**Kick-off: closed-loop stepper motor, NEMA 34**

Our customer sells motion parts online to people who build routers, small machining centres and feeders. Their open-loop motors lose steps under load, and the parts come back as scrap. They want a two-phase hybrid stepper motor with built-in position feedback. It is a middle-priced product, at 12,000 a year.

**Performance**
- 12 N m holding, 8 N m running slowly, and speeds up to 1,000 rpm
- 200 steps a turn; feedback of 1,000 lines on two channels
- Rotor inertia no more than 5,000 g cm², for quick reversals
- 100 N across the shaft's tip and 10 N along it
- No brake

**What it must fit**
- NEMA 34 face: 86 mm square, 73 mm pilot in a bore at least 3 mm deep, four M6 screws on a 69.6 mm square
- Shaft 14 mm across and 40 mm long, with a 5 x 25 mm key to DIN 6885
- The customer's drive: 60 V AC supply, 6 A a phase, screw terminals for the motor leads. The feedback input is a nine-pin D-sub, 5 V, RS-422.

**Room and mass**
- No more than 210 mm behind the mounting face
- Cable exits may rise 20 mm above one side
- No more than 6 kg

**Surroundings**
- Workshop air up to 40 °C, dust and stray drips; no certified ingress rating is asked for
- Insulation class B

**Shipping and returns**
- Each motor travels alone by parcel and must survive a 0.8 m drop in its carton.
- Buyers lift motors by their cables. A pull must not reach the connections.
- Our bench must be able to change a damaged cable without taking out the rotor.
- It must not arrive rusty after months in a store.

We have our own machining, press work, winding, painting and assembly. Regular suppliers cover castings, forgings, profiles, plastics, rubber, springs, circuit boards, heat treatment and plating.

The designer's answer:

## What 12 N m asks of an 86 mm square

The worst torque is 12 N m at standstill with both phases at 6 A. The 100 N at the tip acts 50.5 mm ahead of the front bearing's centre. Over a bearing span of 142.5 mm it loads the front bearing with 135 N and the rear one with 35 N. The magnets' side pull turns out larger than either.

1. **Teeth.** Two phases and 200 steps need 50 rotor teeth (360 / (4 x 50) = 1.8°). Eight poles stand 45° apart, which is 6.25 tooth pitches, so each pole stands a quarter pitch on from its neighbour. Each carries six teeth.

2. **Rotor proportions.** Torque grows with D²L and inertia with D⁴L.
   - At 56 mm diameter, inertia rises by (56/48)² to about 5,600 g cm², over the limit.
   - At 42 mm, the stack grows by 36 mm and the body reaches 218 mm, also over.
   - I take 48 mm, with 100 mm of core in a 118 mm stack. The mean shear at the gap is 12 / (2π x 0.024² x 0.1) = 33 kPa.

3. **Four magnets, not one.** One ring magnet would have to feed two cores 50 mm long. Four magnets of the same 45 x 22.2 x 3 mm each feed two cores of 12.5 mm, with four times the flux per length. Like poles face each other across 2 mm aluminium spacers.

4. **Winding.** Each coil has 25 turns of 1 mm wire. A turn is about 280 mm long, so four coils in series have 0.0172 x 28.0 / 0.785 = 0.61 Ω. Two phases at 6 A lose 44 W cold and about 60 W hot. PET liners, PBT-GF30 wedges and PA6-GF30 insulators keep the copper off the iron.

## Keeping a 0.1 mm gap open

5. **Gap and fits.** The bore is 48.2 mm, so the gap is 0.1 mm. I estimate that the magnets pull the rotor aside with up to 17 kN per mm of offset, which takes up all play to one side. Plain H8/h8 spigots could give away 0.054 mm of radius before anything bends. The spigots are therefore 81.48 js6 in 81.5 JS6 seats, with bearing seats coaxial within 0.03 mm. I estimate that 0.04 mm stays free when hot. At their worst limits, spigot, bell, housing and bearing seat take 0.021 + 0.015 + 0.018 + 0.014 = 0.068 mm, before bearing play, heat and bending. That the gap then stays open isn't shown: the sum must be finished before release, and the fits tightened if it closes.

6. **Shaft.** Under the cores it is 22 mm thick. As an evenly loaded beam it has 384EI / 5L³ = 59 kN/mm. At the bearings' 15 mm it would have 12.7 kN/mm, less than the pull's upper estimate, and the rotor could snap to the stator. Stainless 303 barely conducts flux. A carbon-steel shaft could carry 380 mm² x 1.6 T = 0.6 mWb past each magnet, about half of its flux.

7. **Bearings.** Two 6202s. The front one is locked by a circlip. The rear one slides under a 60 N wave washer, so 10 N on the shaft doesn't move the code disc. With 0.04 mm of the gap left, the rotor is 0.06 mm off centre and the side pull is 17,000 x 0.06 = 1,020 N. With half of it added to the 135 N, catalogue fatigue life is (7,650/645)³ million turns, about 28,000 h at 1,000 rpm.

8. **Housing or bare stack.** A bare stack between two end bells saves a piece. Its cut edges can rust in store, and it offers no threads or window for the cables. I use an extruded 6063 housing, shrunk on 0.1 mm tight. At 100 °C aluminium outgrows steel by (23 − 12) x 10⁻⁶ x 81 x 80 = 0.07 mm, so 0.03 mm of grip remains at mid-tolerance and next to none at the loosest limits; there a spring pin holds the stack. Four M4 tie screws at 2.4 kN clamp the bells. Friction alone holds 9,600 x 0.15 x 0.042 = 60 N m against 12.

## Counting steps behind a hot motor

9. **Feedback.** A magnetic sensor tolerates dust better, but would sit 30 mm behind the stack in the stray field of magnets and coils. I use a 36 mm glass disc and a forked optical head. The disc has 0.6 mm free on each side; the errors of bells, housing and shaft add up to 0.2 mm at worst, which leaves 0.4 mm for front bearing, hub, board and head.

10. **Reader.** The board slides in under the disc and is centred on a pilot turned on the rear bell. It also carries the RS-422 driver, which is not drawn.

## Cables that buyers will pull

11. **Plugs under a hood.** Soldered tails would be cheaper, but a torn one would mean opening the winding space. Both cables end in plugs. A screw draws the clamp up, so ribs in the hood bite 1 mm into the jackets and take the pull. Grommets, a foam frame and a shaft seal keep out dust and drips.

## Making it at 12,000 a year

- **Bells and cover:** die-cast A380. Each bell's spigot and bearing seat are turned in one chucking.
- **Housing:** extruded, sawn, bored, tapped and painted. A small web in one lower corner is a slice of another profile, bonded on.
- **Laminations:** 236 stator and 200 rotor sheets a motor justify progressive dies. Half-sheared pegs lock the sheets together.
- **Insulators, hood and clamp:** moulded. **Grommets:** pressed rubber. **Liners and gasket:** die-cut.
- **Slot wedges:** cut from an extruded profile. **Rotor spacers:** stamped. **Circuit boards:** etched.
- **Shaft, disc hub and end ring:** turned. **Tie screws:** headed and rolled.
- **Bought:** bearings, magnets, disc, read head, seal, springs, pins, key, plugs and small screws.

## Closing it up, and opening it again

1. Shrink the housing onto the ground stack, hone the bore, then cut both bell seats true to it.
2. Fit liners and insulators, wind, wedge, solder the connection board, varnish and bake.
3. Bond the cores to the shaft and the magnets between them, grind, balance and magnetise.
4. Lock the front bearing in its bell, press in the rotor and guide it into the stator in a fixture.
5. Add the rear bell and tie screws, then hub, disc, reader and encoder plug, then the cover.
6. Lay gasket and clamp, plug in the motor cable, and screw down the hood. Fit seal and key.

The motor cable comes out once the hood is off, the encoder cable once the cover is off too. The rotor stays in place.

## Check against the brief

- **12 N m holding:** to be tested. I estimate 13.0 N m hot and 12.3 N m at the widest permitted gap, a thin margin.
- **8 N m slow, and 1,000 rpm:** to be tested. At 1,000 rpm each phase runs at 833 Hz and torque falls.
- **200 steps, 1,000 lines:** met.
- **Inertia:** met, about 4,130 g cm² against 5,000 (cores 3,450, magnets 340, shaft and spacers 300, small pieces 40).
- **Shaft loads:** met. At the keyway, taken as an 11 mm round, 12 N m and 100 N give 82 MPa. Doubled for the notch, that is 164 MPa, against 303's yield of at least 190 MPa and fatigue limit of about 240 MPa.
- **NEMA 34 face, shaft and key:** met: 86 mm square, 73 mm pilot, M6 holes on 69.6 mm, 14 x 40 mm shaft, 5 x 25 mm key. The ring on the pilot stands 1.8 mm high, in a bore at least 3 mm deep. The corner web stands in line with one mounting screw, 50 mm behind the flange, so that screw needs an angled key.
- **Drive, leads and D-sub:** met for the leads, with loose 0.75 mm² cores and a plug for 8.5 A against 6 A, and for the D-sub's nine pins and 5 V. RS-422 stays open until its driver is drawn on the encoder board.
- **Room:** met, 182 mm long against 210, with a 16 mm hood against 20.
- **Mass:** met, 5.32 kg against 6.
- **Class B:** to be tested. An estimated rise of 80 K gives 120 °C in the winding. The housing may reach 95 °C, too hot to touch. Before release it must get a hot-surface sign, and instructions that tell the machine's builder to guard it where hands can reach.
- **Dust and drips:** to be tested.
- **Drop:** to be tested. Against a rearward blow, only the front bearing's press fit and the 60 N washer hold the shaft in place. If it slips by 0.6 mm, the glass disc strikes the read head. The fit's grip must be worked out against the rotor's force in the drop before release.
- **Cable pull:** to be tested. **Cable change:** met.
- **Rust:** missed at the key, which is bare carbon steel, and at the hood's three screws, which are only blackened. The key must become stainless and the screws zinc-plated like the others before release; until then they need oil and dry packing. The stack is enclosed and the shaft is stainless.
- **Price:** not costed; the cost at 12,000 a year must be worked out before release.
- **No brake:** as asked. Without current, only the weak detent torque holds the axis. A vertical one can drop on a hand, so before release the motor's instructions must call for a brake on that axis's screw that closes when the current fails.

The changes due before release are not in the model yet: it still has the carbon-steel key and the blackened hood screws, and it lacks the RS-422 driver, the hot-surface sign and the instructions on guarding and the brake.

design.py (build123d, millimetres) builds the pieces and their assembly, and ends with product, the parts list, where each made piece names the folder of its shop programs. Its other words: bodies: what moves as one, the first standing still; joins: how the copies of a body hold; joints: a tree, each at 0 in the pose drawn; flexible: thin and springy; cables: drawn only; order: each copy with the way it comes from, and how far; show: about six seconds of the product at work; stands: false if it is held, hung or bolted down; mounted: what a wall, door or bench holds; in_place: wound, tied or threaded where it sits; yearly: how many are made in a year; spec: the ratings, loads, sizes and flows of such a product; drives: what moves each axis; tools: tool points with their payload; tolerances: datums, sizes and fits that matter, by piece. Part 1 of 2:

FILE: design.py
import math

from build123d import *


# Closed-loop hybrid stepper motor, NEMA 34: two phases, 200 steps, 12 N m, 1000-line encoder.
# Pieces on the axis are built with z along the shaft, toward its tip, and y up. Names that end in _AT are stations from the mounting face.

# Body
FRAME = 86
LENGTH = 182
HALF = FRAME / 2
SIDE = 27.5  # half the width of a flat side
STEP = 32.5  # the step in each corner leaves room for an M6 socket head
STEP_CHAMFER = 3
SIDE_R = 2
STEP_R = 1.5
ROOT_R = 0.8
HOUSING_AT = -20
REAR_BELL_AT = -155
COVER_AT = -163
DRAFT = 1  # outer walls of castings and mouldings
CORE_DRAFT = 2  # inner walls of castings
PIN_DRAFT = 3  # cored pockets
CAST_R = 1  # inside corners of castings
LEAD_IN = 0.5
DRILL_POINT = 0.3  # of a drill's diameter
SPIGOT_L = 2  # both bells' spigots centre the rotor in its air gap
SPIGOT_PLAY = 0.02  # midway between its limits
SPIGOT_EDGE = 0.3
BELL_ROOM_D = 78.5
DOWEL_PLACE = Vector(17.5, -40)  # a spring pin in each end of the housing clocks its bell
DOWEL_L = 8
DOWEL_OUT = 3.5  # it finds its hole before the spigot enters
DOWEL_HOLE = 3.2
DOWEL_HOLE_DEEP = 4

# Front bell; flange, pilot and holes to NEMA 34
FLANGE_T = 10
FLANGE_R = 4
FLANGE_STEP = 0.2
MOUNT_PITCH = 69.6
MOUNT_HOLE = 6.5
MOUNT_SINK = 7.5
PILOT_D = 73
PILOT_PLAY = 0.02  # 0 to -0.05
PILOT_H = 1.5
PILOT_EDGE = 0.2
UNDERCUT_DEEP = 0.1  # at the pilot's root, so that a sharp bore seats on the flange
UNDERCUT_L = 0.4
RING_H = 1.8
RING_OD = 65
RING_ID = 56
DISH_AT = 0.5
FRONT_FLOOR_AT = -3.5
FRONT_RIB_AT = -11
RIB_T = 2.5
RIB_ROOT_R = 0.8
RIBS = 4
LOBE_POCKET_D = 5.5  # cores out the corners

# Tie screws, M4, class 10.9, drawn to 2.4 kN at 1.9 N m; they stand as a pinwheel, and the cover's screws are its mirror image
TIE_X = 23
TIE_Y = 38
TIE_D = 4
TIE_L = 159
TIE_SHANK_D = 3.55  # the thread is rolled up from it
TIE_THREAD_L = 14
TIE_HOLE = 4.5
TIE_SINK = 5  # leads the screw into the rear bell's thread
TIE_POCKET_D = 8.6
TIE_POCKET_MOUTH = 6.5
TIE_SEAT_AT = -3.6

# Housing
HOUSING_L = HOUSING_AT - REAR_BELL_AT
BELL_SEAT_D = 81.5
BELL_SEAT_L = 2.2
STATOR_SEAT_D = 81
SHOULDER_BORE = 79
SEAT_RELIEF = 0.4  # at the stator's shoulder, so that the first sheet lies flat
SEAT_RELIEF_L = 2
PLUG_NOTCH_DEEP = 4  # with the rear bell's notch, the motor plug's window
PLUG_NOTCH_R = 2.5
CHANNEL_D = 4.8
GROOVE_W = 0.8
GROOVE_DEEP = 0.3
GROOVES_Y = (36, 39)
PIN_D = 3  # spring pins ISO 8752
PIN_L = 4  # this one keys the stator, and stops on the floor of its notch
PIN_WALL = 0.6
PIN_SLOT = 0.36
PIN_AT = -137
WEB_AT = -68
WEB_L = 8
WEB_HEEL = (39.5, 37)
WEB_TOE = 40

# Rear bell
REAR_BELL_T = REAR_BELL_AT - COVER_AT
REAR_WEB = 3
REAR_HOLE_D = 16
REAR_RIB_H = 4
COVER_SPIGOT_D = 77.6
COVER_SPIGOT_W = 2
COVER_SPIGOT_L = 1.5
COVER_LUG_W = 13  # enters the cover's wire notch, so that the cover seats one way only
COVER_LUG_Y = 42
LEAD_NOTCH_X = 4
LEAD_NOTCH_W = 17
LEAD_NOTCH_Y = 29
BOARD_PILOT_D = 20  # turned true to the bearing seat; it centres the encoder board
BOARD_PILOT_L = 1.5
BOARD_COLLAR_D = 21
POST_D = 7  # carries the encoder board
POST_H = 3
POST_R = 30
POST_ANGLES = (55, 205, 305)

# Encoder cover
COVER_L = LENGTH + COVER_AT
COVER_ROOM_D = 78
COVER_WALL = 2.5
COVER_EDGE_R = 1
COVER_NOTCH_DEEP = 7
COVER_NOTCH_R = 3.4
COVER_SCREW_L = 20
WIRE_NOTCH_W = 14
WIRE_NOTCH_DEEP = 9.5

# Small screws, M3
SCREW_D = 3
SCREW_HOLE = 3.4
PAN_HEADS = {2.9: (5.5, 2.4), 3: (5.6, 2.4), 4: (8, 3.1)}  # ISO 7049 and ISO 7045: across, high
CROWN = 0.55  # of a head's height
RECESS = 0.65
SCREW_TIP = 0.36

# Bearings 6202-2Z, clearance C3, with their retainer and preload
BEARING_ID = 15
BEARING_OD = 35
BEARING_W = 11
INNER_RING_D = 21.4
SHIELD_GAP = 0.4
BEARING_EDGE = 0.3
BALL_D = 6
BALL_CIRCLE = 25.4
BOSS_D = 43
SEAT_H6 = 0.01  # the rear outer ring slides under its preload
FRONT_BEARING_AT = -16
REAR_BEARING_AT = -158.5
RELIEF_D = 29
RELIEF_DEEP = 0.7
CIRCLIP_T = 1.5  # DIN 472, 35 x 1.5
CIRCLIP_GROOVE_D = 37
CIRCLIP_GROOVE_W = 1.6
CIRCLIP_EDGE = 3
CIRCLIP_BACK = 3.4
CIRCLIP_LUG = 5.4
CIRCLIP_GAP = 6.8
CIRCLIP_EYE = 2.5
WAVE_ID = 29
WAVE_GAP = 10  # degrees; the split ring springs open and clings in its bore
WAVE_T = 0.4
WAVE_ROOM = 1.7
WAVE_PRESS = 0.2  # drawn into the outer ring that it presses on; it stands 3.8 free

# Sealing ring G 14 x 20 x 3, as it sits in its bore, with its lip stretched over the shaft
SEAL_OD = 20
SEAL_W = 3
SEAL_AT = -3
SEAL_STOP_D = 18

# Stator
# The die counts each stack off by its height, to half a sheet, so the number of sheets varies with the strip.
SHEET = 0.5
STATOR_SHEETS = 236
STACK_L = STATOR_SHEETS * SHEET
STACK_FRONT_AT = -23  # 1 mm behind the front bell's spigot
STACK_REAR_AT = STACK_FRONT_AT - STACK_L
SHRINK_FIT = 0.1  # the housing goes on at 150 C, and is still 0.03 tight at 100 C
AIR_GAP = 0.1  # spigot, bearing seat and run-outs take 0.03 of it
POLES = 8
POLE_TEETH = 6
POLE_W = 9
SHOE_Y = 26.4
YOKE_Y = 34.6
SLOT_MOUTH = 2.6  # passes a flat winding needle of 2 mm
SLOT_R = 0.5
YOKE_R = 9
TOOTH_GAP = 1.8
GAP_FLOOR = 1.3
TOOTH_DEEP = 1.1
CLOCK_NOTCH_W = 3.1
INTERLOCK_D = 2  # half-sheared pegs, which lock each sheet into the next
INTERLOCK_H = 0.25
INTERLOCK_PRESS = 0.02  # a peg comes out of the die this much wider than its pit
STATOR_INTERLOCK_R = 37.6
PEG_HOLE = 2.1
PEG_R = 37.2
KEYED_POLES = (2, 4, 6)  # pegs and pins stand behind these alone, so insulators and board fit one way only

# Slot liners of polyester film, class B, and wedges
LINER_T = 0.25
LINER_R = 0.3
LINER_LIP = 5
LINER_PROUD = 2  # past each end of the stack, lapping the insulator
LINER_L = STACK_L + 2 * LINER_PROUD
WEDGE_H = 2

# Insulators
INSULATOR_H = 9.5
INSULATOR_WALL = 1.8
BRIDGE_H = 3.2
BRIDGE_R = 1.2
BRIDGE_WALL = 1.4
CHEEK_T = 1.3
CHEEK_H = 8.4
PEG_D = 2
PEG_L = 3
PEG_LUG_D = 3.2
BOARD_PIN_D = 1.4
BOARD_PIN_L = 3.6  # the pins enter the board 1.5 before the coils' ends do
LEAD_SLOT_W = 1.25  # holds a coil's end in line with its slot in the board
LEAD_SLOT_FLOOR = 2.3
FINE_DRAFT = 0.6

# Coils: 25 turns each
WIRE_D = 1
ENAMEL = 0.02
WIRE_PITCH = 1.1
ROWS = 7
LAYERS = 4
END_HUMP = 0.55  # the outer layers ride over the coil's start
END_R = 2
HELIX_ANGLES = (0, 12, 28, 45, 62, 78, 90)
LEAD_R = 1
LEAD_CROSSING = 3.1  # the ends pass over the liner into the insulator's slots
LEAD_L = 11.6
LEAD_Y = 35.9
FIRST_LAYER_X = POLE_W / 2 + LINER_T + WIRE_PITCH / 2
LAST_LAYER_X = FIRST_LAYER_X + (LAYERS - 1) * WIRE_PITCH
FIRST_ROW_Y = SHOE_Y + LINER_T + WIRE_PITCH / 2
COIL_START = (FIRST_LAYER_X, LEAD_Y)
COIL_END = (-LAST_LAYER_X, LEAD_Y)

# Connection board
BOARD_T = 1.6
LINK_BOARD_AT = STACK_REAR_AT - INSULATOR_H - BOARD_T
LINK_BOARD_OD = 78
LINK_BOARD_ID = 45
COIL_SLOT = (1.35, 2.1)  # across and along the pole
BOARD_PIN_HOLE = 1.5

# Motor socket and plug: four ways at 3 mm, side entry, keyed and latched
MOTOR_WAYS = ("B+", "A-", "A+", "B-")
MOTOR_PITCH = 3
MOTOR_SOCKET_Y = 24.6  # its legs come through inside the cheeks, clear of the coils
MOTOR_SOCKET_W = 15.6
MOTOR_SOCKET_L = 9.9
MOTOR_SOCKET_H = 5.6
MOTOR_SOCKET_BACK = 1
MOTOR_SOCKET_FLOOR = 0.9
MOTOR_SOCKET_DEEP = 6.3
MOTOR_LEG_D = 0.8
MOTOR_LEG_HOLE = 1
MOTOR_PLUG_W = 12.8
MOTOR_PLUG_L = 14
MOTOR_PLUG_H = 3.9
MOTOR_KEY = 1.2
LATCH_W = 4
LATCH_T = 1.2
LATCH_LAP = 3
MOTOR_PLUG_Y = MOTOR_SOCKET_Y - MOTOR_SOCKET_BACK + MOTOR_SOCKET_L - MOTOR_SOCKET_DEEP

# Rotor
ROTOR_D = 48
TEETH = 50
TOOTH_PITCH = 360 / TEETH
STACKS = 4
CORE_SHEETS = 25
CORE_L = CORE_SHEETS * SHEET
BOND_GAP = 0.04
ROTOR_INTERLOCK_R = 17
ROTOR_INTERLOCK_ANGLE = 30  # three stand aslant of the tab, and show which way up a core lies
MAGNET_OD = 45
MAGNET_ID = 22.2
MAGNET_T = 3
SPACER_OD = 40
SPACER_T = 2
STACK_PITCH = 2 * CORE_L + MAGNET_T + SPACER_T
END_RING_OD = 30
END_RING_ID = 21
END_RING_L = 5
ROTOR_TURN = -3 * TOOTH_PITCH

# Shaft; its end and key to DIN 6885 A
SHAFT_D = 14
SHAFT_OUT = 40
SHAFT_H6 = 0.01
TIP_CHAMFER = 1
CENTRE_D = 2.4
JOURNAL_M5 = 0.01
FRONT_JOURNAL_AT = -4.5
SHOULDER_D = 20  # bears on the front inner ring
COLLAR_AT = -18
COLLAR_D = 25
CORE_SEAT_D = 22  # stiff against the magnets' side pull
KNURL_AT = STACK_REAR_AT + SHEET  # the end ring presses on the cores before it meets this step
KNURL_PRESS = 0.04  # the knurl's crests stand 0.1 above this
NECK_AT = -159.5
NECK_D = 12
STUB_AT = -168  # the disc hub seats on this shoulder
STUB_D = 8
STUB_PLAY = 0.02
SHAFT_END_AT = -178
FLAT_DEEP = 0.5
FLAT_L = 7
KEY_W = 5
KEYWAY_P9 = 0.03
KEY_L = 25
KEY_DEEP = 3
KEY_AT = 24
CORE_KEY_W = 4
CORE_KEY_DEEP = 1.4
TAB_PLAY = 0.06

# Encoder
HUB_FLANGE_D = 18
HUB_FLANGE_T = 3
HUB_D = 15
DISC_PLAY = 0.02  # the hub centres the disc by its bore
HUB_L = 9.5
SET_SCREW_Z = 6.5
SET_SCREW_L = 4
DISC_D = 36
DISC_T = 0.5
ENCODER_BOARD_AT = COVER_AT - POST_H
ENCODER_BOARD_D = 72
ENCODER_SLOT_W = BOARD_PILOT_D + 0.1
BOARD_HOLE = 3.4
BOARD_SCREW_L = 6
HEAD_X = 13.5
HEAD_L = 11
HEAD_W = 12
HEAD_H = 8
HEAD_SLOT_Z = 2.8
HEAD_SLOT_H = 1.7
HEAD_SLOT_DEEP = 6
HEAD_SLOT_EDGE = 0.3
HEAD_PEG_PLACES = [(16.5, -4), (16.5, 4)]
HEAD_PEG_D = 1.5
HEAD_PEG_HOLE = 1.55
HEAD_PINS = 4
HEAD_PIN_X = 23
HEAD_PIN_PITCH = 2.54
LEG_D = 0.5
LEG_L = 2.6
LEG_HOLE = 0.75
SOCKET_Y = 23  # JST PH, six ways, side entry
SOCKET_WAYS = 6
WAY_PITCH = 2
SOCKET_W = 13.9
SOCKET_L = 7.6
SOCKET_H = 4.8
SOCKET_BACK = 1.35
SOCKET_WALL = 0.7
SOCKET_DEEP = 4.5
WIRE_PLUG_L = 6.85

# Cable hood; x from its side screws, z from the top of the body
HOOD_AT = -147
HOOD_FRONT = 17
HOOD_REAR = -28
HOOD_W = 44
HOOD_H = 16
HOOD_FRONT_H = 15
HOOD_TAIL_H = 7
HOOD_TAIL_L = 14
HOOD_TAIL_R = 30
HOOD_LEDGE = 2.5
HOOD_CHAMFER = 4.5
HOOD_R = 3
HOOD_WALL = 2
HOOD_SCREW_Y = 17.5
HOOD_SCREW_L = 8
HOOD_FOOT = 2.5
HOOD_POCKET_W = 6
CABLE_D = 9
CABLE_Y = 8
CABLE_Z = 7
GASKET_T = 2
GASKET_W = 3
GASKET_ROOM = 1.25
FOOT_PLAY = 0.3  # the hood stands on two feet inside the gasket
GROMMET_R = 5.9
GROMMET_SQUEEZE = 0.2  # of its wall
GROMMET_L = 4.5
GROMMET_FLANGE_W = 14
GROMMET_FLANGE_T = 1.5
CLAMP_X = 9.5
CLAMP_L = 30
CLAMP_W = 6.4
CLAMP_T = 2.2
CLAMP_HORN_H = 5
CLAMP_POST_D = 6.2
CLAMP_PILOT = 2.5
CLAMP_SCREW_D = 2.9
CLAMP_SCREW_L = 9.5
CUP_D = 6
CUP_DEEP = 3
CUP_WALL = 1.5
BITE = 1  # into the cables' jackets
BITE_RIB_T = 1.2
BITE_RIB_PITCH = 5.6
BITE_RIB_GAP = 5.2  # the clamp's post passes between them

# Encoder plug; shell and pins to D-sub DE-9
PLUG_L = 47
PLUG_W = 20
PLUG_PLATE_L = 43
PLUG_PLATE_W = 17
PLUG_PLATE_T = 0.8
PLUG_BODY_DEEP = 8
PLUG_TAPER_L = 13
PLUG_TAIL_D = 12
PLUG_TAIL_L = 8
PLUG_RIVETS = (37, 10)
PLUG_RIVET_D = 2.2
PLUG_DIMPLE_D = 3.2
PLUG_HOLE_X = 17.5
PLUG_HOLE_D = 2
PLUG_BOSS = (30, 15, 2.5)
DSUB_L = 16.9
DSUB_W = 8.3
DSUB_H = 6
DSUB_WALL = 0.6
DSUB_PITCH = (2.77, 2.84)
DSUB_PIN_D = 1
PLUG_PLACE = (3, 10, 111)
PLUG_TURN = (71, 67, 60)

MOTOR_LOOPS = [(-105, 7, 92), (-72, 9, 91), (-55, 21, 92), (-47, 41, 98), (-53, 60, 108), (-70, 70, 116), (-94, 67, 119), (-109, 52, 120), (-112, 30, 119),
               (-88, -13, 122), (-74, -34, 117), (-57, -43, 112), (-39, -42, 110), (-24, -33, 111), (-15, -19, 115), (-13, 0, 121), (-20, 22, 128),
               (-38, 38, 136), (-59, 41, 138), (-79, 33, 132), (-89, 16, 122), (-86, -3, 113), (-71, -18, 107), (-51, -25, 107), (-30, -26, 112)]
ENCODER_LOOPS = [(-114, -6, 95), (-98, 3, 102), (-87, 18, 106), (-75, 43, 102), (-61, 61, 100), (-46, 68, 101), (-25, 67, 103), (-6, 55, 101), (7, 32, 95),
                 (9, 8, 89), (7, -21, 90), (-5, -39, 93), (-21, -47, 96), (-42, -47, 100), (-63, -40, 100), (-78, -24, 100), (-82, 0, 100), (-71, 19, 102), (-49, 27, 105)]
LOOSE_END = [(-21, -23, 118), (-14, -16, 127), (-9, -8, 135), (-6, 0, 140)]
LOOSE_TWIST = 70
JACKET_AT = -142
CORE_D = 2
CORE_BEND_R = 7
STRAND_D = 1.1
MOTOR_CORES = {"A+": "red", "B+": "green", "B-": "white", "A-": "blue"}
ENCODER_CORES = ("red", "brown", "white", "yellow", "green", "blue")  # +5 V, A+, A-, B-, B+, ground

# Limits about the sizes as drawn
SHAFT_LIMITS = [-0.003, SHAFT_H6]  # 14 mm, 0 to -0.013
PILOT_LIMITS = [-0.03, PILOT_PLAY]  # NEMA 34
HOUSING_COAXIAL = 0.035  # one bell's seat to the other's
BELL_COAXIAL = 0.03  # bearing seat to spigot
END_LIMIT = 0.05  # faces that place the code disc in its read head

TIE_PLACES = [Vector(TIE_X, TIE_Y).rotate(Axis.Z, 90 * k) for k in range(4)]
COVER_SCREW_PLACES = [Vector(-TIE_X, TIE_Y).rotate(Axis.Z, 90 * k) for k in range(4)]
POST_PLACES = [Vector(POST_R, 0).rotate(Axis.Z, angle) for angle in POST_ANGLES]
POLE_ANGLE = 360 / POLES
PEG_PLACES = [Vector(0, PEG_R).rotate(Axis.Z, POLE_ANGLE * pole) for pole in KEYED_POLES]
BOARD_PIN_PLACES = [Vector(0, YOKE_Y + INSULATOR_WALL / 2).rotate(Axis.Z, POLE_ANGLE * pole) for pole in KEYED_POLES]
STATOR_INTERLOCKS = [Vector(0, STATOR_INTERLOCK_R).rotate(Axis.Z, POLE_ANGLE * pole) for pole in range(1, POLES, 2)]
ROTOR_INTERLOCKS = [Vector(ROTOR_INTERLOCK_R, 0).rotate(Axis.Z, ROTOR_INTERLOCK_ANGLE + 120 * k) for k in range(3)]
MOUNT_PLACES = [Vector(MOUNT_PITCH / 2, MOUNT_PITCH / 2).rotate(Axis.Z, 90 * k) for k in range(4)]
STATOR_D = STATOR_SEAT_D + SHRINK_FIT
CLOCK_NOTCH_Y = HALF - PIN_L
TAB_TIP = CORE_SEAT_D / 2 - CORE_KEY_DEEP + 2 * TAB_PLAY
STATOR_BORE = ROTOR_D + 2 * AIR_GAP


def lean(height, angle):
    """How far a drafted wall leans over its height."""
    return abs(height) * math.tan(math.radians(angle))


def drafted(sketch, start, end, angle):
    """The sketch at z = start, narrowing by the draft angle up or down to z = end."""
    solids = [Solid.extrude_taper(face, (0, 0, abs(end - start)), angle) for face in sketch.faces()]
    return [Pos(0, 0, start) * (solid if end > start else solid.mirror(Plane.XY)) for solid in solids]


def section(corners, plane=Plane.XY):
    """A face through corners (x, y) or (x, y, radius)."""
    with BuildSketch() as face:
        Polygon(*[corner[:2] for corner in corners], align=None)
        for x, y, radius in [corner for corner in corners if len(corner) > 2]:
            fillet(face.vertices().sort_by_distance((x, y, 0))[0], radius)
    return plane * face.sketch


def half_section(corners):
    """Half of a round piece's section, from corners (radius, z)."""
    return section(corners, Plane.XZ)


def discs(diameter, places):
    with BuildSketch() as circles:
        with Locations(*places):
            Circle(diameter / 2)
    return circles.sketch


def blind_hole(place, face, way, diameter, depth):
    """What a drill takes out of the face at that z, up (+1) or down (-1), with its point."""
    radius, floor = diameter / 2, face + way * depth
    return Pos(place) * Solid.revolve(half_section([(0, face), (radius, face), (radius, floor), (0, floor + way * DRILL_POINT * diameter)]).face(), 360, Axis.Z)


def body_corners():
    """The body's outline: four flat sides with a step in each corner."""
    quarter = [(HALF, SIDE, SIDE_R), (STEP, SIDE, ROOT_R), (STEP, STEP - STEP_CHAMFER, STEP_R), (STEP - STEP_CHAMFER, STEP, STEP_R), (SIDE, STEP, ROOT_R), (SIDE, HALF, SIDE_R)]
    corners = []
    for _ in range(4):
        corners += quarter
        quarter = [(-y, x, radius) for x, y, radius in quarter]
    return corners


def ribs(inner_d, outer_d):
    with BuildSketch() as spokes:
        with PolarLocations((inner_d + outer_d) / 4, RIBS, start_angle=45):
            Rectangle((outer_d - inner_d) / 2 + RIB_T, RIB_T)
    return spokes.sketch


def bell_room(mouth, floor):
    """Half section of the ring-shaped room round a bell's bearing boss."""
    slope = lean(floor - mouth, CORE_DRAFT)
    return half_section([(BOSS_D / 2, mouth), (BELL_ROOM_D / 2, mouth), (BELL_ROOM_D / 2 - slope, floor, CAST_R), (BOSS_D / 2 + slope, floor, CAST_R)])


def spigot_corners(face, way):
    """A bell's spigot from its end to its root, as (radius, z)."""
    radius, end = (BELL_SEAT_D - SPIGOT_PLAY) / 2, face + way * SPIGOT_L
    return [(radius - SPIGOT_EDGE, end), (radius, end - way * SPIGOT_EDGE), (radius, face)]


def pilot_corners():
    """The pilot from its edge down to its undercut root, as (radius, z)."""
    radius = (PILOT_D - PILOT_PLAY) / 2
    return [(radius - PILOT_EDGE, PILOT_H), (radius, PILOT_H - PILOT_EDGE), (radius, UNDERCUT_L), (radius - UNDERCUT_DEEP, UNDERCUT_L / 2), (radius - UNDERCUT_DEEP, 0)]


def make_front_bell():
    spigot_end = HOUSING_AT - SPIGOT_L
    groove_end = FRONT_BEARING_AT - CIRCLIP_GROOVE_W
    boss_end = groove_end - CIRCLIP_EDGE
    shoulder = FRONT_BEARING_AT + BEARING_W
    body = offset(section(body_corners()), -FLANGE_STEP)
    with BuildPart() as bell:
        # flange and body, drafted away from the parting behind the flange
        with BuildSketch(Plane.XY.offset(-FLANGE_T)):
            RectangleRounded(FRAME, FRAME, FLANGE_R)
        extrude(amount=FLANGE_T, taper=DRAFT)
        add(drafted(body, -FLANGE_T, HOUSING_AT, DRAFT))
        # pilot with its raised ring, and the dished face inside it
        revolve(half_section([(0, 0), (0, DISH_AT), (RING_ID / 2 - LEAD_IN, DISH_AT), (RING_ID / 2, RING_H), (RING_OD / 2, RING_H), (RING_OD / 2 + RING_H - PILOT_H, PILOT_H), *pilot_corners()][::-1]), Axis.Z)
        # spigot, and the ribbed room for the end turns
        revolve(half_section([(0, spigot_end), *spigot_corners(HOUSING_AT, -1), (0, HOUSING_AT)]), Axis.Z)
        revolve(bell_room(spigot_end, FRONT_FLOOR_AT), Axis.Z, mode=Mode.SUBTRACT)
        add(drafted(ribs(BOSS_D, BELL_ROOM_D), FRONT_FLOOR_AT + CAST_R, FRONT_RIB_AT, CORE_DRAFT))
        fillet(bell.edges(Select.NEW), RIB_ROOT_R)
        add(drafted(discs(LOBE_POCKET_D, COVER_SCREW_PLACES), HOUSING_AT, FRONT_FLOOR_AT, CORE_DRAFT), mode=Mode.SUBTRACT)
        # seats of seal, bearing and circlip
        revolve(half_section([(0, PILOT_H), (SEAL_OD / 2 + LEAD_IN, PILOT_H), (SEAL_OD / 2 + LEAD_IN, DISH_AT), (SEAL_OD / 2, DISH_AT - LEAD_IN), (SEAL_OD / 2, SEAL_AT), (SEAL_STOP_D / 2, SEAL_AT),
                              (SEAL_STOP_D / 2, shoulder + RELIEF_DEEP), (RELIEF_D / 2, shoulder + RELIEF_DEEP), (RELIEF_D / 2, shoulder), (BEARING_OD / 2, shoulder),
                              (BEARING_OD / 2, FRONT_BEARING_AT), (CIRCLIP_GROOVE_D / 2, FRONT_BEARING_AT), (CIRCLIP_GROOVE_D / 2, groove_end), (BEARING_OD / 2, groove_end),
                              (BEARING_OD / 2, boss_end + LEAD_IN), (BEARING_OD / 2 + LEAD_IN, boss_end), (BOSS_D / 2 + 1, boss_end), (BOSS_D / 2 + 1, spigot_end), (0, spigot_end)]), Axis.Z, mode=Mode.SUBTRACT)
        # pockets for the tie screws' heads, open to the edge
        add(drafted(tie_pockets(), 0, TIE_SEAT_AT, PIN_DRAFT), mode=Mode.SUBTRACT)
        with Locations(*TIE_PLACES):
            Hole(TIE_HOLE / 2)
        with Locations(*MOUNT_PLACES):
            CounterSinkHole(MOUNT_HOLE / 2, MOUNT_SINK / 2, counter_sink_angle=90)
        add(blind_hole(DOWEL_PLACE, HOUSING_AT, 1, DOWEL_HOLE, DOWEL_HOLE_DEEP), mode=Mode.SUBTRACT)
    return bell.part


def tie_pockets():
    with BuildSketch() as pockets:
        with PolarLocations(0, 4):
            with Locations((TIE_X, TIE_Y)):
                Circle(TIE_POCKET_D / 2 + lean(TIE_SEAT_AT, PIN_DRAFT))
                Rectangle(TIE_POCKET_MOUTH, TIE_POCKET_D, align=(Align.CENTER, Align.MIN))
    return pockets.sketch


def housing_corners():
    """The body's outline with two fine grooves in each flank of the top side."""
    corners = []
    outline = body_corners()
    for here, ahead in zip(outline, outline[1:] + outline[:1]):
        corners.append(here)
        if here[0] == ahead[0] and abs(here[0]) == SIDE and here[1] > 0:
            x, way = here[0], math.copysign(1, ahead[1] - here[1])
            for y in sorted(GROOVES_Y, reverse=way < 0):
                corners += [(x, y - way * GROOVE_W / 2), (x - math.copysign(GROOVE_DEEP, x), y), (x, y + way * GROOVE_W / 2)]
    return corners


def bell_seat_corners(face, way):
    """A bell's seat in the housing, from that end face inward, as (radius, z)."""
    radius = BELL_SEAT_D / 2
    return [(radius + SPIGOT_EDGE, face), (radius, face + way * SPIGOT_EDGE), (radius, face + way * BELL_SEAT_L)]


def stator_seat_corners():
    """The stator's seat from its mouth to its relieved shoulder, as (radius, z)."""
    radius, shoulder = STATOR_SEAT_D / 2, STACK_REAR_AT - HOUSING_AT
    mouth = radius - BELL_SEAT_D / 2 - BELL_SEAT_L
    return [(radius, mouth), (radius, shoulder + SEAT_RELIEF_L), (radius + SEAT_RELIEF, shoulder + 2 * SEAT_RELIEF), (radius + SEAT_RELIEF, shoulder), (SHOULDER_BORE / 2, shoulder)]


def make_housing():
    with BuildPart() as housing:
        extrude(section(housing_corners()), amount=HOUSING_L, dir=(0, 0, -1))
        # channels for the tie screws, and their twins, which even out the walls
        with Locations(*TIE_PLACES, *COVER_SCREW_PLACES):
            Hole(CHANNEL_D / 2)
        # the front bell's seat, the stator's, and the rear bell's; the bells' take their last cut with the stator in
        rear_seat = [(SHOULDER_BORE / 2, BELL_SEAT_L + 2 * LEAD_IN - HOUSING_L), *bell_seat_corners(-HOUSING_L, 1)[::-1]]
        revolve(half_section([(0, 0), *bell_seat_corners(0, -1), *stator_seat_corners(), *rear_seat, (0, -HOUSING_L)]), Axis.Z, mode=Mode.SUBTRACT)
        # a blind hole in each end for the pin that clocks the bell
        for face, way in ((0, -1), (-HOUSING_L, 1)):
            add(blind_hole(DOWEL_PLACE, face, way, PIN_D, DOWEL_L - DOWEL_OUT), mode=Mode.SUBTRACT)
        # under the hood: the notch for the motor plug
        with BuildSketch(Plane.XZ.offset(-HALF)):
            with Locations((LEAD_NOTCH_X, -HOUSING_L)):
                RectangleRounded(LEAD_NOTCH_W, 2 * PLUG_NOTCH_DEEP, PLUG_NOTCH_R)
        extrude(amount=HALF - LEAD_NOTCH_Y, mode=Mode.SUBTRACT)
        # the hood's two tapped holes and the spring pin's hole
        with Locations(*[Plane((x, HALF, HOOD_AT - HOUSING_AT), z_dir=(0, 1, 0)) for x in (-HOOD_SCREW_Y, HOOD_SCREW_Y)]):
            Hole(SCREW_D / 2, HALF / 2)
        with Locations(Plane((0, HALF, PIN_AT - HOUSING_AT), z_dir=(0, 1, 0))):
            Hole(PIN_D / 2, HALF / 2)
    return housing.part


def web_corners():
    """Fills the step of one corner of the housing, clear of its rounds."""
    back = STEP + ROOT_R
    return [(-back, -SIDE, CAST_R / 2), (-HALF + SIDE_R / 2, -SIDE, CAST_R / 2), (-WEB_HEEL[0], -WEB_HEEL[1], SIDE_R), (-SIDE, -WEB_TOE, CAST_R / 2), (-SIDE, -back, CAST_R / 2), (-back + ROOT_R, -back + ROOT_R)]


def make_corner_web():
    # The housing's extrusion can't carry the short web in its lower corner, so it is bonded on
    with BuildPart() as web:
        extrude(section(web_corners()), amount=WEB_L, dir=(0, 0, 1))
    return web.part


def board_pilot_corners():
    """The encoder board's pilot on the rear bell, from its end to its root, as (radius, z)."""
    radius, root = BOARD_PILOT_D / 2, -REAR_BELL_T - POST_H
    return [(radius - SPIGOT_EDGE, root - BOARD_PILOT_L), (radius, root - BOARD_PILOT_L + SPIGOT_EDGE), (radius, root)]


def make_rear_bell():
    seat_r, back = (BEARING_OD + SEAT_H6) / 2, -REAR_BELL_T
    floor = back + REAR_WEB
    boss_end = REAR_BEARING_AT + BEARING_W + LEAD_IN - REAR_BELL_AT
    washer_seat = REAR_BEARING_AT - WAVE_ROOM - REAR_BELL_AT
    with BuildPart() as bell:
        add(drafted(section(body_corners()), 0, back, DRAFT))
        # spigot, ribbed room and bearing boss
        revolve(half_section([(0, 0), *spigot_corners(0, 1)[::-1], (0, SPIGOT_L)]), Axis.Z)
        revolve(bell_room(SPIGOT_L, floor), Axis.Z, mode=Mode.SUBTRACT)
        add(drafted(discs(BOSS_D, [(0, 0)]), SPIGOT_L, boss_end, CORE_DRAFT))
        add(drafted(ribs(BOSS_D, BELL_ROOM_D), floor - CAST_R, floor + REAR_RIB_H, CORE_DRAFT))
        fillet(bell.edges(Select.NEW), RIB_ROOT_R)
        # at the back, the collar with the encoder board's pilot; the bore runs through both
        collar = [*board_pilot_corners(), (BOARD_COLLAR_D / 2, back - POST_H), (BOARD_COLLAR_D / 2 + lean(POST_H, PIN_DRAFT), back)]
        collar_end = collar[0][1]
        revolve(half_section([(0, collar_end), *collar, (0, back)]), Axis.Z)
        revolve(half_section([(0, boss_end), (seat_r + LEAD_IN, boss_end), (seat_r, boss_end - LEAD_IN), (seat_r, washer_seat),
                              (REAR_HOLE_D / 2, washer_seat), (REAR_HOLE_D / 2, collar_end), (0, collar_end)]), Axis.Z, mode=Mode.SUBTRACT)
        # notch for the motor plug
        add(lead_notch(), mode=Mode.SUBTRACT)
        # the cover's spigot with its lug, and the encoder board's posts
        slope, inner = lean(COVER_SPIGOT_L, 10), COVER_SPIGOT_D / 2 - COVER_SPIGOT_W
        revolve(half_section([(inner, back), (COVER_SPIGOT_D / 2, back), (COVER_SPIGOT_D / 2 - slope, back - COVER_SPIGOT_L), (inner + slope, back - COVER_SPIGOT_L)]), Axis.Z)
        with BuildSketch(mode=Mode.PRIVATE) as lug:
            with Locations((-CABLE_Y, COVER_LUG_Y)):
                RectangleRounded(COVER_LUG_W, COVER_LUG_Y - inner + COVER_SPIGOT_W, CAST_R, align=(Align.CENTER, Align.MAX))
            Circle(inner + COVER_SPIGOT_W / 2, mode=Mode.SUBTRACT)
        add(drafted(lug.sketch, back, back - COVER_SPIGOT_L, PIN_DRAFT))
        add(drafted(discs(POST_D, POST_PLACES), back, back - POST_H, PIN_DRAFT))
        # the clocking pin's hole, and tapped holes
        add(blind_hole(DOWEL_PLACE, 0, -1, DOWEL_HOLE, DOWEL_HOLE_DEEP), mode=Mode.SUBTRACT)
        with Locations(*TIE_PLACES):
            CounterSinkHole(TIE_D / 2, TIE_SINK / 2, counter_sink_angle=90)
        with Locations(*COVER_SCREW_PLACES, *POST_PLACES):
            Hole(SCREW_D / 2)
    return bell.part


def lead_notch():
    with BuildSketch() as notch:
        with Locations((LEAD_NOTCH_X, HALF)):
            Rectangle(LEAD_NOTCH_W, 2 * (HALF - LEAD_NOTCH_Y))
    return drafted(notch.sketch, SPIGOT_L + 1, REAR_WEB - REAR_BELL_T, PIN_DRAFT)


def make_encoder_cover():
    floor = COVER_WALL - COVER_L
    seat = COVER_NOTCH_DEEP - COVER_L
    with BuildPart() as cover:
        add(drafted(section(body_corners()), 0, -COVER_L, DRAFT))
        fillet(cover.edges().group_by(Axis.Z)[0], COVER_EDGE_R)
        # room for the encoder, and pockets that core out the corners
        revolve(half_section([(0, 0), (COVER_ROOM_D / 2, 0), (COVER_ROOM_D / 2 - lean(floor, CORE_DRAFT), floor, 2 * CAST_R), (0, floor)]), Axis.Z, mode=Mode.SUBTRACT)
        add(drafted(discs(LOBE_POCKET_D, TIE_PLACES), 0, floor, CORE_DRAFT), mode=Mode.SUBTRACT)
        # a notch in one corner of each side sinks a screw's head
        with BuildSketch(mode=Mode.PRIVATE) as notches:
            with PolarLocations(0, 4):
                with Locations((COVER_NOTCH_R - TIE_X, TIE_Y - COVER_NOTCH_R)):
                    RectangleRounded(4 * COVER_NOTCH_R, 4 * COVER_NOTCH_R, COVER_NOTCH_R, align=(Align.MAX, Align.MIN))
        add(drafted(notches.sketch, -COVER_L, seat, CORE_DRAFT), mode=Mode.SUBTRACT)
        add(wire_notch(), mode=Mode.SUBTRACT)
        with Locations(*COVER_SCREW_PLACES):
            Hole(SCREW_HOLE / 2)
    return cover.part


def wire_notch():
    """The encoder wires' way up into the hood"""
    with BuildSketch() as notch:
        with Locations((-CABLE_Y, HALF)):
            Rectangle(WIRE_NOTCH_W, 2 * WIRE_NOTCH_DEEP)
    return drafted(notch.sketch, 0, -WIRE_NOTCH_DEEP, PIN_DRAFT)


def slot_side(x, y):
    """A point beside a pole, seen from the slot between that pole and the next: y runs up the middle of the slot."""
    point = Vector(-x, y).rotate(Axis.Z, -POLE_ANGLE / 2)
    return point.X, point.Y


def slot_corners():
    """One winding slot, with its mouth running into the bore."""
    half_angle = math.radians(POLE_ANGLE / 2)
    shoe_tip = (SHOE_Y - SLOT_MOUTH / 2 * math.sin(half_angle)) / math.cos(half_angle)
    right = [(SLOT_MOUTH / 2, STATOR_BORE / 2 - 1), (SLOT_MOUTH / 2, shoe_tip, SLOT_R), (*slot_side(POLE_W / 2, SHOE_Y), SLOT_R), (*slot_side(POLE_W / 2, YOKE_Y), SLOT_R)]
    return [*right, (0, YOKE_Y / math.cos(half_angle), YOKE_R), *[(-x, *rest) for x, *rest in reversed(right)]]


def gap_corners(radius, way):
    """The gap between two teeth, sunk into a round face on the x axis: outward (+1) in the stator, inward (-1) in the rotor."""
    floor, mouth = radius + way * TOOTH_DEEP, radius - way * TOOTH_DEEP / 2
    wide = TOOTH_GAP + (TOOTH_GAP - GAP_FLOOR) / 2
    return [(floor, -way * GAP_FLOOR / 2), (floor, way * GAP_FLOOR / 2), (mouth, way * wide / 2), (mouth, -way * wide / 2)]


def stator_gap_angles():
    return [POLE_ANGLE * pole + TOOTH_PITCH * (gap - POLE_TEETH / 2) for pole in range(POLES) for gap in range(1, POLE_TEETH)]


def interlocks(places):
    """The pegs that the die pushes up out of a sheet, and the pits that they leave below."""
    return [drafted(discs(diameter, places), level, level + INTERLOCK_H, 0) for diameter, level in ((INTERLOCK_D + INTERLOCK_PRESS, SHEET), (INTERLOCK_D, 0))]


def make_stator_lamination():
    # As finished: the stack is ground outside, and honed once it is in the housing
    pegs, pits = interlocks(STATOR_INTERLOCKS)
    with BuildPart() as lamination:
        with BuildSketch():
            Circle(STATOR_D / 2)
            Circle(STATOR_BORE / 2, mode=Mode.SUBTRACT)
            with PolarLocations(0, POLES, start_angle=POLE_ANGLE / 2):
                add(section(slot_corners()), mode=Mode.SUBTRACT)
            # six teeth a pole, at the rotor's pitch
            with Locations(*[Rot(0, 0, angle) for angle in stator_gap_angles()]):
                Polygon(*gap_corners(STATOR_BORE / 2, 1), align=None, mode=Mode.SUBTRACT)
            with Locations((0, CLOCK_NOTCH_Y)):
                RectangleRounded(CLOCK_NOTCH_W, PIN_L, SLOT_R, align=(Align.CENTER, Align.MIN), mode=Mode.SUBTRACT)
            with Locations(*PEG_PLACES):
                Circle(PEG_HOLE / 2, mode=Mode.SUBTRACT)
        extrude(amount=SHEET)
        add(pegs)
        add(pits, mode=Mode.SUBTRACT)
    return lamination.part


def liner_corners(inset):
    """The liner's fold line by line, inset from the iron; each corner with its radius."""
    fold = LINER_R + LINER_T - inset
    right = [slot_side(POLE_W / 2 + LINER_LIP, SHOE_Y + inset), (*slot_side(POLE_W / 2 + inset, SHOE_Y + inset), fold), (*slot_side(POLE_W / 2 + inset, YOKE_Y - inset), fold)]
    return [*right, (0, (YOKE_Y - inset) / math.cos(math.radians(POLE_ANGLE / 2)), YOKE_R - inset), *[(-x, *rest) for x, *rest in reversed(right)]]


def make_slot_liner():
    with BuildPart() as liner:
        extrude(section(liner_corners(0) + liner_corners(LINER_T)[::-1]), amount=LINER_L, dir=(0, 0, 1))
    return liner.part


def wedge_corners():
    """The wedge lies on the liner's lips, between the last layers of two coils."""
    flank, foot = LAST_LAYER_X + WIRE_D / 2 + ENAMEL, SHOE_Y + LINER_T
    heel, tip, top = slot_side(flank, foot), slot_side(POLE_W / 2 + LINER_LIP, foot), slot_side(flank, foot + WEDGE_H)
    return [tip, heel, top, *[(-x, y) for x, y in (top, heel, tip)]]


def make_slot_wedge():
    with BuildPart() as wedge:
        extrude(section(wedge_corners()), amount=LINER_L, dir=(0, 0, 1))
    return wedge.part


def octagon(inset):
    """The outline of the slots' floors, inset toward the axis."""
    with BuildSketch() as outline:
        RegularPolygon(YOKE_Y - inset, POLES, major_radius=False, rotation=POLE_ANGLE / 2)
        fillet(outline.vertices(), YOKE_R - inset)
    return outline.sketch


def make_insulator():
    cheek_x = POLE_W / 2 + LINER_LIP
    bridge_y = SHOE_Y - CHEEK_T / 2
    bridge_foot = POLE_W / 2 - lean(BRIDGE_H, FINE_DRAFT)
    bridge = section([(-POLE_W / 2, 0), (POLE_W / 2, 0), (bridge_foot, BRIDGE_H, BRIDGE_R), (-bridge_foot, BRIDGE_H, BRIDGE_R)], Plane.XZ.offset(-bridge_y))
    cheek_heel = cheek_x - lean(CHEEK_T, POLE_ANGLE / 2)
    cheek = section([(-cheek_heel, SHOE_Y - CHEEK_T), (cheek_heel, SHOE_Y - CHEEK_T), (cheek_x, SHOE_Y), (-cheek_x, SHOE_Y)])
    with BuildPart() as insulator:
        # outer wall
        extrude(octagon(-INSULATOR_WALL), amount=INSULATOR_H, taper=FINE_DRAFT)
        add(drafted(octagon(-lean(INSULATOR_H, FINE_DRAFT)), INSULATOR_H, 0, FINE_DRAFT), mode=Mode.SUBTRACT)
        # a rounded bridge lifts the turns over the liners' ends, and a cheek keeps all four layers off the rotor
        with PolarLocations(0, POLES):
            add(Solid.extrude(bridge.face(), (0, YOKE_Y + INSULATOR_WALL / 2 - bridge_y, 0)))
            add(drafted(cheek, 0, CHEEK_H, FINE_DRAFT))
        with BuildSketch(mode=Mode.PRIVATE) as pockets:
            with PolarLocations((SHOE_Y + YOKE_Y) / 2, POLES):
                Rectangle(YOKE_Y - SHOE_Y - LEAD_IN, POLE_W - 2 * BRIDGE_WALL)
        add(drafted(pockets.sketch, 0, BRIDGE_H - BRIDGE_WALL, DRAFT), mode=Mode.SUBTRACT)
        # a slot in the wall for each end of each coil
        with BuildSketch(mode=Mode.PRIVATE) as slots:
            with PolarLocations(0, POLES):
                with Locations(*[(-x, YOKE_Y + INSULATOR_WALL / 2) for x, _ in (COIL_START, COIL_END)]):
                    Rectangle(LEAD_SLOT_W, 2 * INSULATOR_WALL)
        add(drafted(slots.sketch, INSULATOR_H, LEAD_SLOT_FLOOR, FINE_DRAFT), mode=Mode.SUBTRACT)
        # three pegs locate it on the stack, and three pins locate the connection board
        add(drafted(discs(PEG_LUG_D, PEG_PLACES), 0, INSULATOR_WALL, DRAFT))
        add(drafted(discs(PEG_D, PEG_PLACES), 0, -PEG_L, PIN_DRAFT))
        add(drafted(discs(BOARD_PIN_D, BOARD_PIN_PLACES), INSULATOR_H, INSULATOR_H + BOARD_PIN_L, PIN_DRAFT))
    return insulator.part


def coil_bends():
    """The wire's way from its start, as (straight, next heading, bend radius, step along the pole): in through one slot of the insulator, row by row and layer by layer, and out through the other."""
    x, y, z = Vector(1, 0, 0), Vector(0, 1, 0), Vector(0, 0, 1)
    turns = [(layer, row) for layer in range(LAYERS) for row in (range(1, ROWS) if layer % 2 else range(ROWS - 1 - (layer > 0), -1, -1))]
    across = lambda layer: FIRST_LAYER_X + layer * WIRE_PITCH
    radius = lambda layer: END_R + layer * WIRE_PITCH
    overhang = lambda layer: BRIDGE_H + WIRE_PITCH / 2 - END_R + END_HUMP * (layer > 0)
    upright, jog = LEAD_L - LEAD_CROSSING - LEAD_R, LEAD_Y - FIRST_ROW_Y - (ROWS - 1) * WIRE_PITCH - 2 * LEAD_R
    way = [(upright, -y, LEAD_R, 0), (jog, z, LEAD_R, 0)]
    behind = LEAD_CROSSING - LEAD_R
    for (layer, row), (next_layer, next_row) in zip(turns, turns[1:] + turns[-1:]):
        way += [(behind + STACK_L + overhang(layer), -x, radius(layer), 0), (across(layer) + across(next_layer) - 2 * radius(layer), -z, radius(layer), 0)]
        behind, step = overhang(next_layer), (next_row - row) * WIRE_PITCH / 2
        if step:
            way += [(overhang(layer) + STACK_L + behind, x, radius(next_layer), step), (2 * (across(next_layer) - radius(next_layer)), z, radius(next_layer), step)]
    return [*way, (behind + STACK_L + LEAD_CROSSING - LEAD_R, y, LEAD_R, 0), (jog, -z, LEAD_R, 0), (upright, None, 0, 0)]


def make_coil():
    # A needle winds the enamelled wire onto its pole
    here, heading = Vector(*COIL_START, -LEAD_L), Vector(0, 0, 1)
    with BuildPart() as coil:
        with BuildSketch(Plane(here)):
            Circle(WIRE_D / 2 + ENAMEL)
        with BuildLine() as way:
            for straight, toward, radius, step in coil_bends():
                here = Line(here, here + heading * straight) @ 1
                if radius:
                    end = here + (heading + toward) * radius + Vector(0, step, 0)
                    if step:  # a quarter turn of a helix, eased into the straights
                        angles = [math.radians(angle) for angle in HELIX_ANGLES]
                        Spline(*[here + (heading * math.sin(a) + toward * (1 - math.cos(a))) * radius + Vector(0, step * a / angles[-1], 0) for a in angles], tangents=(heading, toward))
                    else:
                        TangentArc(here, end, tangent=heading)
                    here, heading = end, toward
        sweep(path=way.wire())
    return coil.part


def coil_pads(pole):
    """Where the start and the end of that pole's coil meet the connection board; pole 0 is at the top."""
    return [Vector(end).rotate(Axis.Z, POLE_ANGLE * pole) for end in (COIL_START, COIL_END)]


def motor_legs():
    return [(LEAD_NOTCH_X + (way - (len(MOTOR_WAYS) - 1) / 2) * MOTOR_PITCH, MOTOR_SOCKET_Y) for way in range(len(MOTOR_WAYS))]


def make_connection_board():
    with BuildPart() as board:
        with BuildSketch():
            Circle(LINK_BOARD_OD / 2)
            Circle(LINK_BOARD_ID / 2, mode=Mode.SUBTRACT)
            with PolarLocations(0, POLES):
                with Locations(COIL_START, COIL_END):
                    SlotOverall(*COIL_SLOT[::-1], rotation=90, mode=Mode.SUBTRACT)
        extrude(amount=BOARD_T)
        with Locations(*motor_legs()):
            Hole(MOTOR_LEG_HOLE / 2)
        with Locations(*BOARD_PIN_PLACES):
            Hole(BOARD_PIN_HOLE / 2)
    return board.part


def motor_plug_section(start):
    """The motor plug's body, across its leads; two bevelled corners key it."""
    side, top = MOTOR_PLUG_W / 2, MOTOR_SOCKET_FLOOR + MOTOR_PLUG_H
    right = [(side - MOTOR_KEY, MOTOR_SOCKET_FLOOR), (side, MOTOR_SOCKET_FLOOR + MOTOR_KEY), (side, top)]
    return section(right + [(-x, z) for x, z in reversed(right)], Plane.XZ.offset(-start))


def make_motor_socket():
    with BuildPart() as socket:
        with Locations((0, -MOTOR_SOCKET_BACK, 0)):
            Box(MOTOR_SOCKET_W, MOTOR_SOCKET_L, MOTOR_SOCKET_H, align=(Align.CENTER, Align.MIN, Align.MIN))
        extrude(motor_plug_section(MOTOR_PLUG_Y - MOTOR_SOCKET_Y), amount=MOTOR_SOCKET_DEEP, dir=(0, 1, 0), mode=Mode.SUBTRACT)
        extrude(discs(MOTOR_LEG_D, [(x - LEAD_NOTCH_X, 0) for x, _ in motor_legs()]), amount=-LEG_L)
    return socket.part

def make_motor_plug():
    # The latch is drawn without its barb
    root, top = MOTOR_PLUG_L - 2 * LATCH_LAP, MOTOR_SOCKET_H + LATCH_T
    latch = [(root, MOTOR_PLUG_H), (root + LATCH_T, MOTOR_PLUG_H), (root + LATCH_T, MOTOR_SOCKET_H), (MOTOR_PLUG_L, MOTOR_SOCKET_H), (MOTOR_PLUG_L, top),
             (MOTOR_SOCKET_DEEP - LATCH_LAP, top), (MOTOR_SOCKET_DEEP - LATCH_LAP, MOTOR_SOCKET_H), (root, MOTOR_SOCKET_H)]
    with BuildPart() as plug:
        extrude(motor_plug_section(0), amount=MOTOR_PLUG_L, dir=(0, 1, 0))
        extrude(section(latch, Plane.YZ), amount=LATCH_W / 2, both=True)
    return plug.part


def shaft_steps():
    """The shaft's diameters from its tip to its tail: (diameter, from, to, chamfer at the free end)."""
    journal = BEARING_ID + JOURNAL_M5
    rear_shoulder = REAR_BEARING_AT + BEARING_W
    return [(SHAFT_D - SHAFT_H6, SHAFT_OUT, FRONT_JOURNAL_AT, TIP_CHAMFER), (journal, FRONT_JOURNAL_AT, FRONT_BEARING_AT, LEAD_IN / 2), (SHOULDER_D, FRONT_BEARING_AT, COLLAR_AT, 0),
            (COLLAR_D, COLLAR_AT, STACK_FRONT_AT, LEAD_IN), (CORE_SEAT_D, KNURL_AT, STACK_FRONT_AT, LEAD_IN / 2), (END_RING_ID + KNURL_PRESS, rear_shoulder, KNURL_AT, LEAD_IN / 2),
            (journal, NECK_AT, rear_shoulder, LEAD_IN), (NECK_D, STUB_AT, NECK_AT, LEAD_IN / 2), (STUB_D - STUB_PLAY, SHAFT_END_AT, STUB_AT, LEAD_IN)]


def make_shaft():
    # The straight knurl under the end ring is drawn smooth
    with BuildPart() as shaft:
        for diameter, start, end, edge in shaft_steps():
            r, lead = diameter / 2, math.copysign(edge, end - start)
            revolve(half_section([(0, start), *([(r - edge, start), (r, start + lead)] if edge else [(r, start)]), (r, end), (0, end)]), Axis.Z)
        # centre holes
        for end, way in ((SHAFT_OUT, -1), (SHAFT_END_AT, 1)):
            revolve(half_section([(0, end), (CENTRE_D / 2, end), (0, end + way * CENTRE_D / 2 / math.tan(math.radians(30)))]), Axis.Z, mode=Mode.SUBTRACT)
        # keyways for the output key and the cores' tabs, and the flat for the disc hub
        with BuildSketch(Plane.YZ.offset(SHAFT_D / 2 - KEY_DEEP)):
            with Locations((0, KEY_AT)):
                SlotOverall(KEY_L, KEY_W - KEYWAY_P9, rotation=90)
        with BuildSketch(Plane.YZ.offset(CORE_SEAT_D / 2 - CORE_KEY_DEEP)):
            with Locations((0, (STACK_FRONT_AT + REAR_BEARING_AT + BEARING_W) / 2)):
                SlotCenterToCenter(STACK_FRONT_AT - REAR_BEARING_AT - BEARING_W, CORE_KEY_W, rotation=90)
        with BuildSketch(Plane.YZ.offset(STUB_D / 2 - FLAT_DEEP)):
            with Locations((0, SHAFT_END_AT)):
                Rectangle(STUB_D, 2 * FLAT_L)
        extrude(amount=COLLAR_D, mode=Mode.SUBTRACT)
    return shaft.part


def rotor_outline():
    """As finished: the bonded rotor is ground between the shaft's centres."""
    with BuildSketch() as outline:
        Circle(ROTOR_D / 2)
        # the teeth stand a quarter pitch off the tab: a core that is turned over stands half a pitch on
        with PolarLocations(0, TEETH, start_angle=TOOTH_PITCH / 4):
            Polygon(*gap_corners(ROTOR_D / 2, -1), align=None, mode=Mode.SUBTRACT)
        Circle((CORE_SEAT_D + BOND_GAP) / 2, mode=Mode.SUBTRACT)
        with Locations((TAB_TIP, 0)):
            Rectangle(CORE_KEY_W, CORE_KEY_W - TAB_PLAY, align=(Align.MIN, Align.CENTER))
    return outline.sketch


def make_rotor_lamination():
    pegs, pits = interlocks(ROTOR_INTERLOCKS)
    with BuildPart() as lamination:
        extrude(rotor_outline(), amount=SHEET)
        add(pegs)
        add(pits, mode=Mode.SUBTRACT)
    return lamination.part


def make_rotor_end_sheet():
    # Pierced for the last pegs, it ends a core with a flat face
    with BuildPart() as lamination:
        extrude(rotor_outline(), amount=SHEET)
        with Locations(*ROTOR_INTERLOCKS):
            Hole(INTERLOCK_D / 2)
    return lamination.part


def ring(outer, inner, thickness, edge=0):
    with BuildPart() as plain:
        with BuildSketch():
            Circle(outer / 2)
            Circle(inner / 2, mode=Mode.SUBTRACT)
        extrude(amount=thickness)
        if edge:
            chamfer(plain.edges().filter_by(GeomType.CIRCLE), edge)
    return plain.part


def make_ring_magnet():
    return ring(MAGNET_OD, MAGNET_ID, MAGNET_T, 0.2)


def make_rotor_spacer():
    return ring(SPACER_OD, MAGNET_ID, SPACER_T)


def make_rotor_end_ring():
    return ring(END_RING_OD, END_RING_ID, END_RING_L, LEAD_IN)


def make_bearing_inner_ring():
    with BuildPart() as inner:
        add(ring(INNER_RING_D, BEARING_ID, BEARING_W, BEARING_EDGE))
        with Locations((0, 0, BEARING_W / 2)):
            Torus(BALL_CIRCLE / 2, BALL_D / 2 + 0.02, mode=Mode.SUBTRACT)
    return inner.part


def make_bearing_outer_ring():
    # shields and balls are drawn as one with the outer ring, the balls as their track
    with BuildPart() as outer:
        add(ring(BEARING_OD, INNER_RING_D + SHIELD_GAP, BEARING_W, BEARING_EDGE))
        with Locations((0, 0, BEARING_W / 2)):
            Torus(BALL_CIRCLE / 2, BALL_D / 2)
    return outer.part


def make_circlip():
    outer = CIRCLIP_GROOVE_D / 2
    eye_r, eye_x = outer - CIRCLIP_LUG + CIRCLIP_EYE, CIRCLIP_GAP / 2 + CIRCLIP_EYE
    eyes = [(side * eye_x, -math.sqrt(eye_r**2 - eye_x**2)) for side in (-1, 1)]
    with BuildPart() as clip:
        with BuildSketch():
            Circle(outer)
            with Locations((0, -0.2 * CIRCLIP_BACK)):
                Circle(outer - 0.8 * CIRCLIP_BACK, mode=Mode.SUBTRACT)
            with Locations(*eyes):
                Circle(CIRCLIP_EYE)
                Circle(CIRCLIP_EYE / 2, mode=Mode.SUBTRACT)
            Rectangle(CIRCLIP_GAP, 2 * outer, align=(Align.CENTER, Align.MAX), mode=Mode.SUBTRACT)
        extrude(amount=CIRCLIP_T)
    return clip.part


def make_wave_washer():
    wave = (WAVE_ROOM + WAVE_PRESS - WAVE_T) / 2
    turns = [math.radians(angle) for angle in range(WAVE_GAP // 2, 360, 5)]
    rims = [Edge.make_spline([(d / 2 * math.cos(a), d / 2 * math.sin(a), wave - wave * math.cos(3 * a)) for a in turns]) for d in (WAVE_ID, BEARING_OD + SEAT_H6)]
    with BuildPart() as washer:
        extrude(Face.make_surface_from_curves(*rims), amount=WAVE_T, dir=(0, 0, 1))
    return washer.part


def make_sealing_ring():
    inner, outer = SHAFT_D / 2, SEAL_OD / 2
    with BuildPart() as seal:
        revolve(half_section([(inner + 1, 0), (outer - 0.3, 0), (outer, 0.3), (outer, SEAL_W), (outer - 0.8, SEAL_W), (outer - 1, SEAL_W / 2), (inner + 1.4, SEAL_W / 2),
                              (inner + 1, SEAL_W), (inner, SEAL_W), (inner, SEAL_W - 0.6)]), Axis.Z)
    return seal.part


def make_key():
    with BuildPart() as key:
        with BuildSketch():
            SlotOverall(KEY_L, KEY_W)
        extrude(amount=KEY_W)
        chamfer(key.edges().group_by(Axis.Z)[0] + key.edges().group_by(Axis.Z)[-1], 0.3)
    return key.part


def make_spring_pin(length):
    with BuildPart() as pin:
        Cylinder(PIN_D / 2, length, align=(Align.CENTER, Align.CENTER, Align.MAX))
        chamfer(pin.edges().filter_by(GeomType.CIRCLE), PIN_WALL / 2)
        Hole(PIN_D / 2 - PIN_WALL)
        Box(PIN_SLOT, PIN_D, length, align=(Align.CENTER, Align.MAX, Align.MAX), mode=Mode.SUBTRACT)
    return pin.part


def cross_corners(d):
    """The cross recess of a screw of that size."""
    arm = [(d / 2, -d / 8), (d / 2, d / 8), (d / 8, d / 8)]
    return [tuple(Vector(corner).rotate(Axis.Z, 90 * k))[:2] for k in range(4) for corner in arm]


def pan_screw(d, shank):
    """A pan head with its cross recess on a shank, given as corners from the tip up."""
    head_d, head_h = PAN_HEADS[d]
    with BuildPart() as screw:
        revolve(half_section([(0, shank[0][1]), *shank, (head_d / 2, 0), (head_d / 2, head_h, CROWN * head_h), (0, head_h)]), Axis.Z)
        extrude(section(cross_corners(d), Plane.XY.offset(head_h)), amount=RECESS * head_h, dir=(0, 0, -1), mode=Mode.SUBTRACT)
    return screw.part


def make_tie_screw():
    thread_end = TIE_THREAD_L - TIE_L
    return pan_screw(TIE_D, [(TIE_D / 2 - LEAD_IN, -TIE_L), (TIE_D / 2, LEAD_IN - TIE_L), (TIE_D / 2, thread_end), (TIE_SHANK_D / 2, thread_end), (TIE_SHANK_D / 2, 0)])


def make_machine_screw(length):
    return pan_screw(SCREW_D, [(SCREW_D / 2 - SCREW_TIP, -length), (SCREW_D / 2, SCREW_TIP - length), (SCREW_D / 2, 0)])


def make_clamp_screw():
    return pan_screw(CLAMP_SCREW_D, [(CLAMP_SCREW_D / 10, -CLAMP_SCREW_L), (CLAMP_SCREW_D / 2, 0.8 * CLAMP_SCREW_D - CLAMP_SCREW_L), (CLAMP_SCREW_D / 2, 0)])


def make_set_screw():
    with BuildPart() as screw:
        Cylinder(SCREW_D / 2, SET_SCREW_L, align=(Align.CENTER, Align.CENTER, Align.MAX))
        chamfer(screw.edges().sort_by(Axis.Z)[0], SCREW_TIP)
        with BuildSketch():
            RegularPolygon(SCREW_D / 4, 6, major_radius=False)
        extrude(amount=-0.4 * SET_SCREW_L, mode=Mode.SUBTRACT)
    return screw.part


def hub_corners():
    bore, seat, edge = STUB_D / 2, (HUB_D - DISC_PLAY) / 2, LEAD_IN / 2
    return [(bore + edge, 0), (HUB_FLANGE_D / 2 - edge, 0), (HUB_FLANGE_D / 2, edge), (HUB_FLANGE_D / 2, HUB_FLANGE_T), (seat, HUB_FLANGE_T),
            (seat, HUB_L - LEAD_IN), (seat - LEAD_IN, HUB_L), (bore + edge, HUB_L), (bore, HUB_L - edge), (bore, edge)]
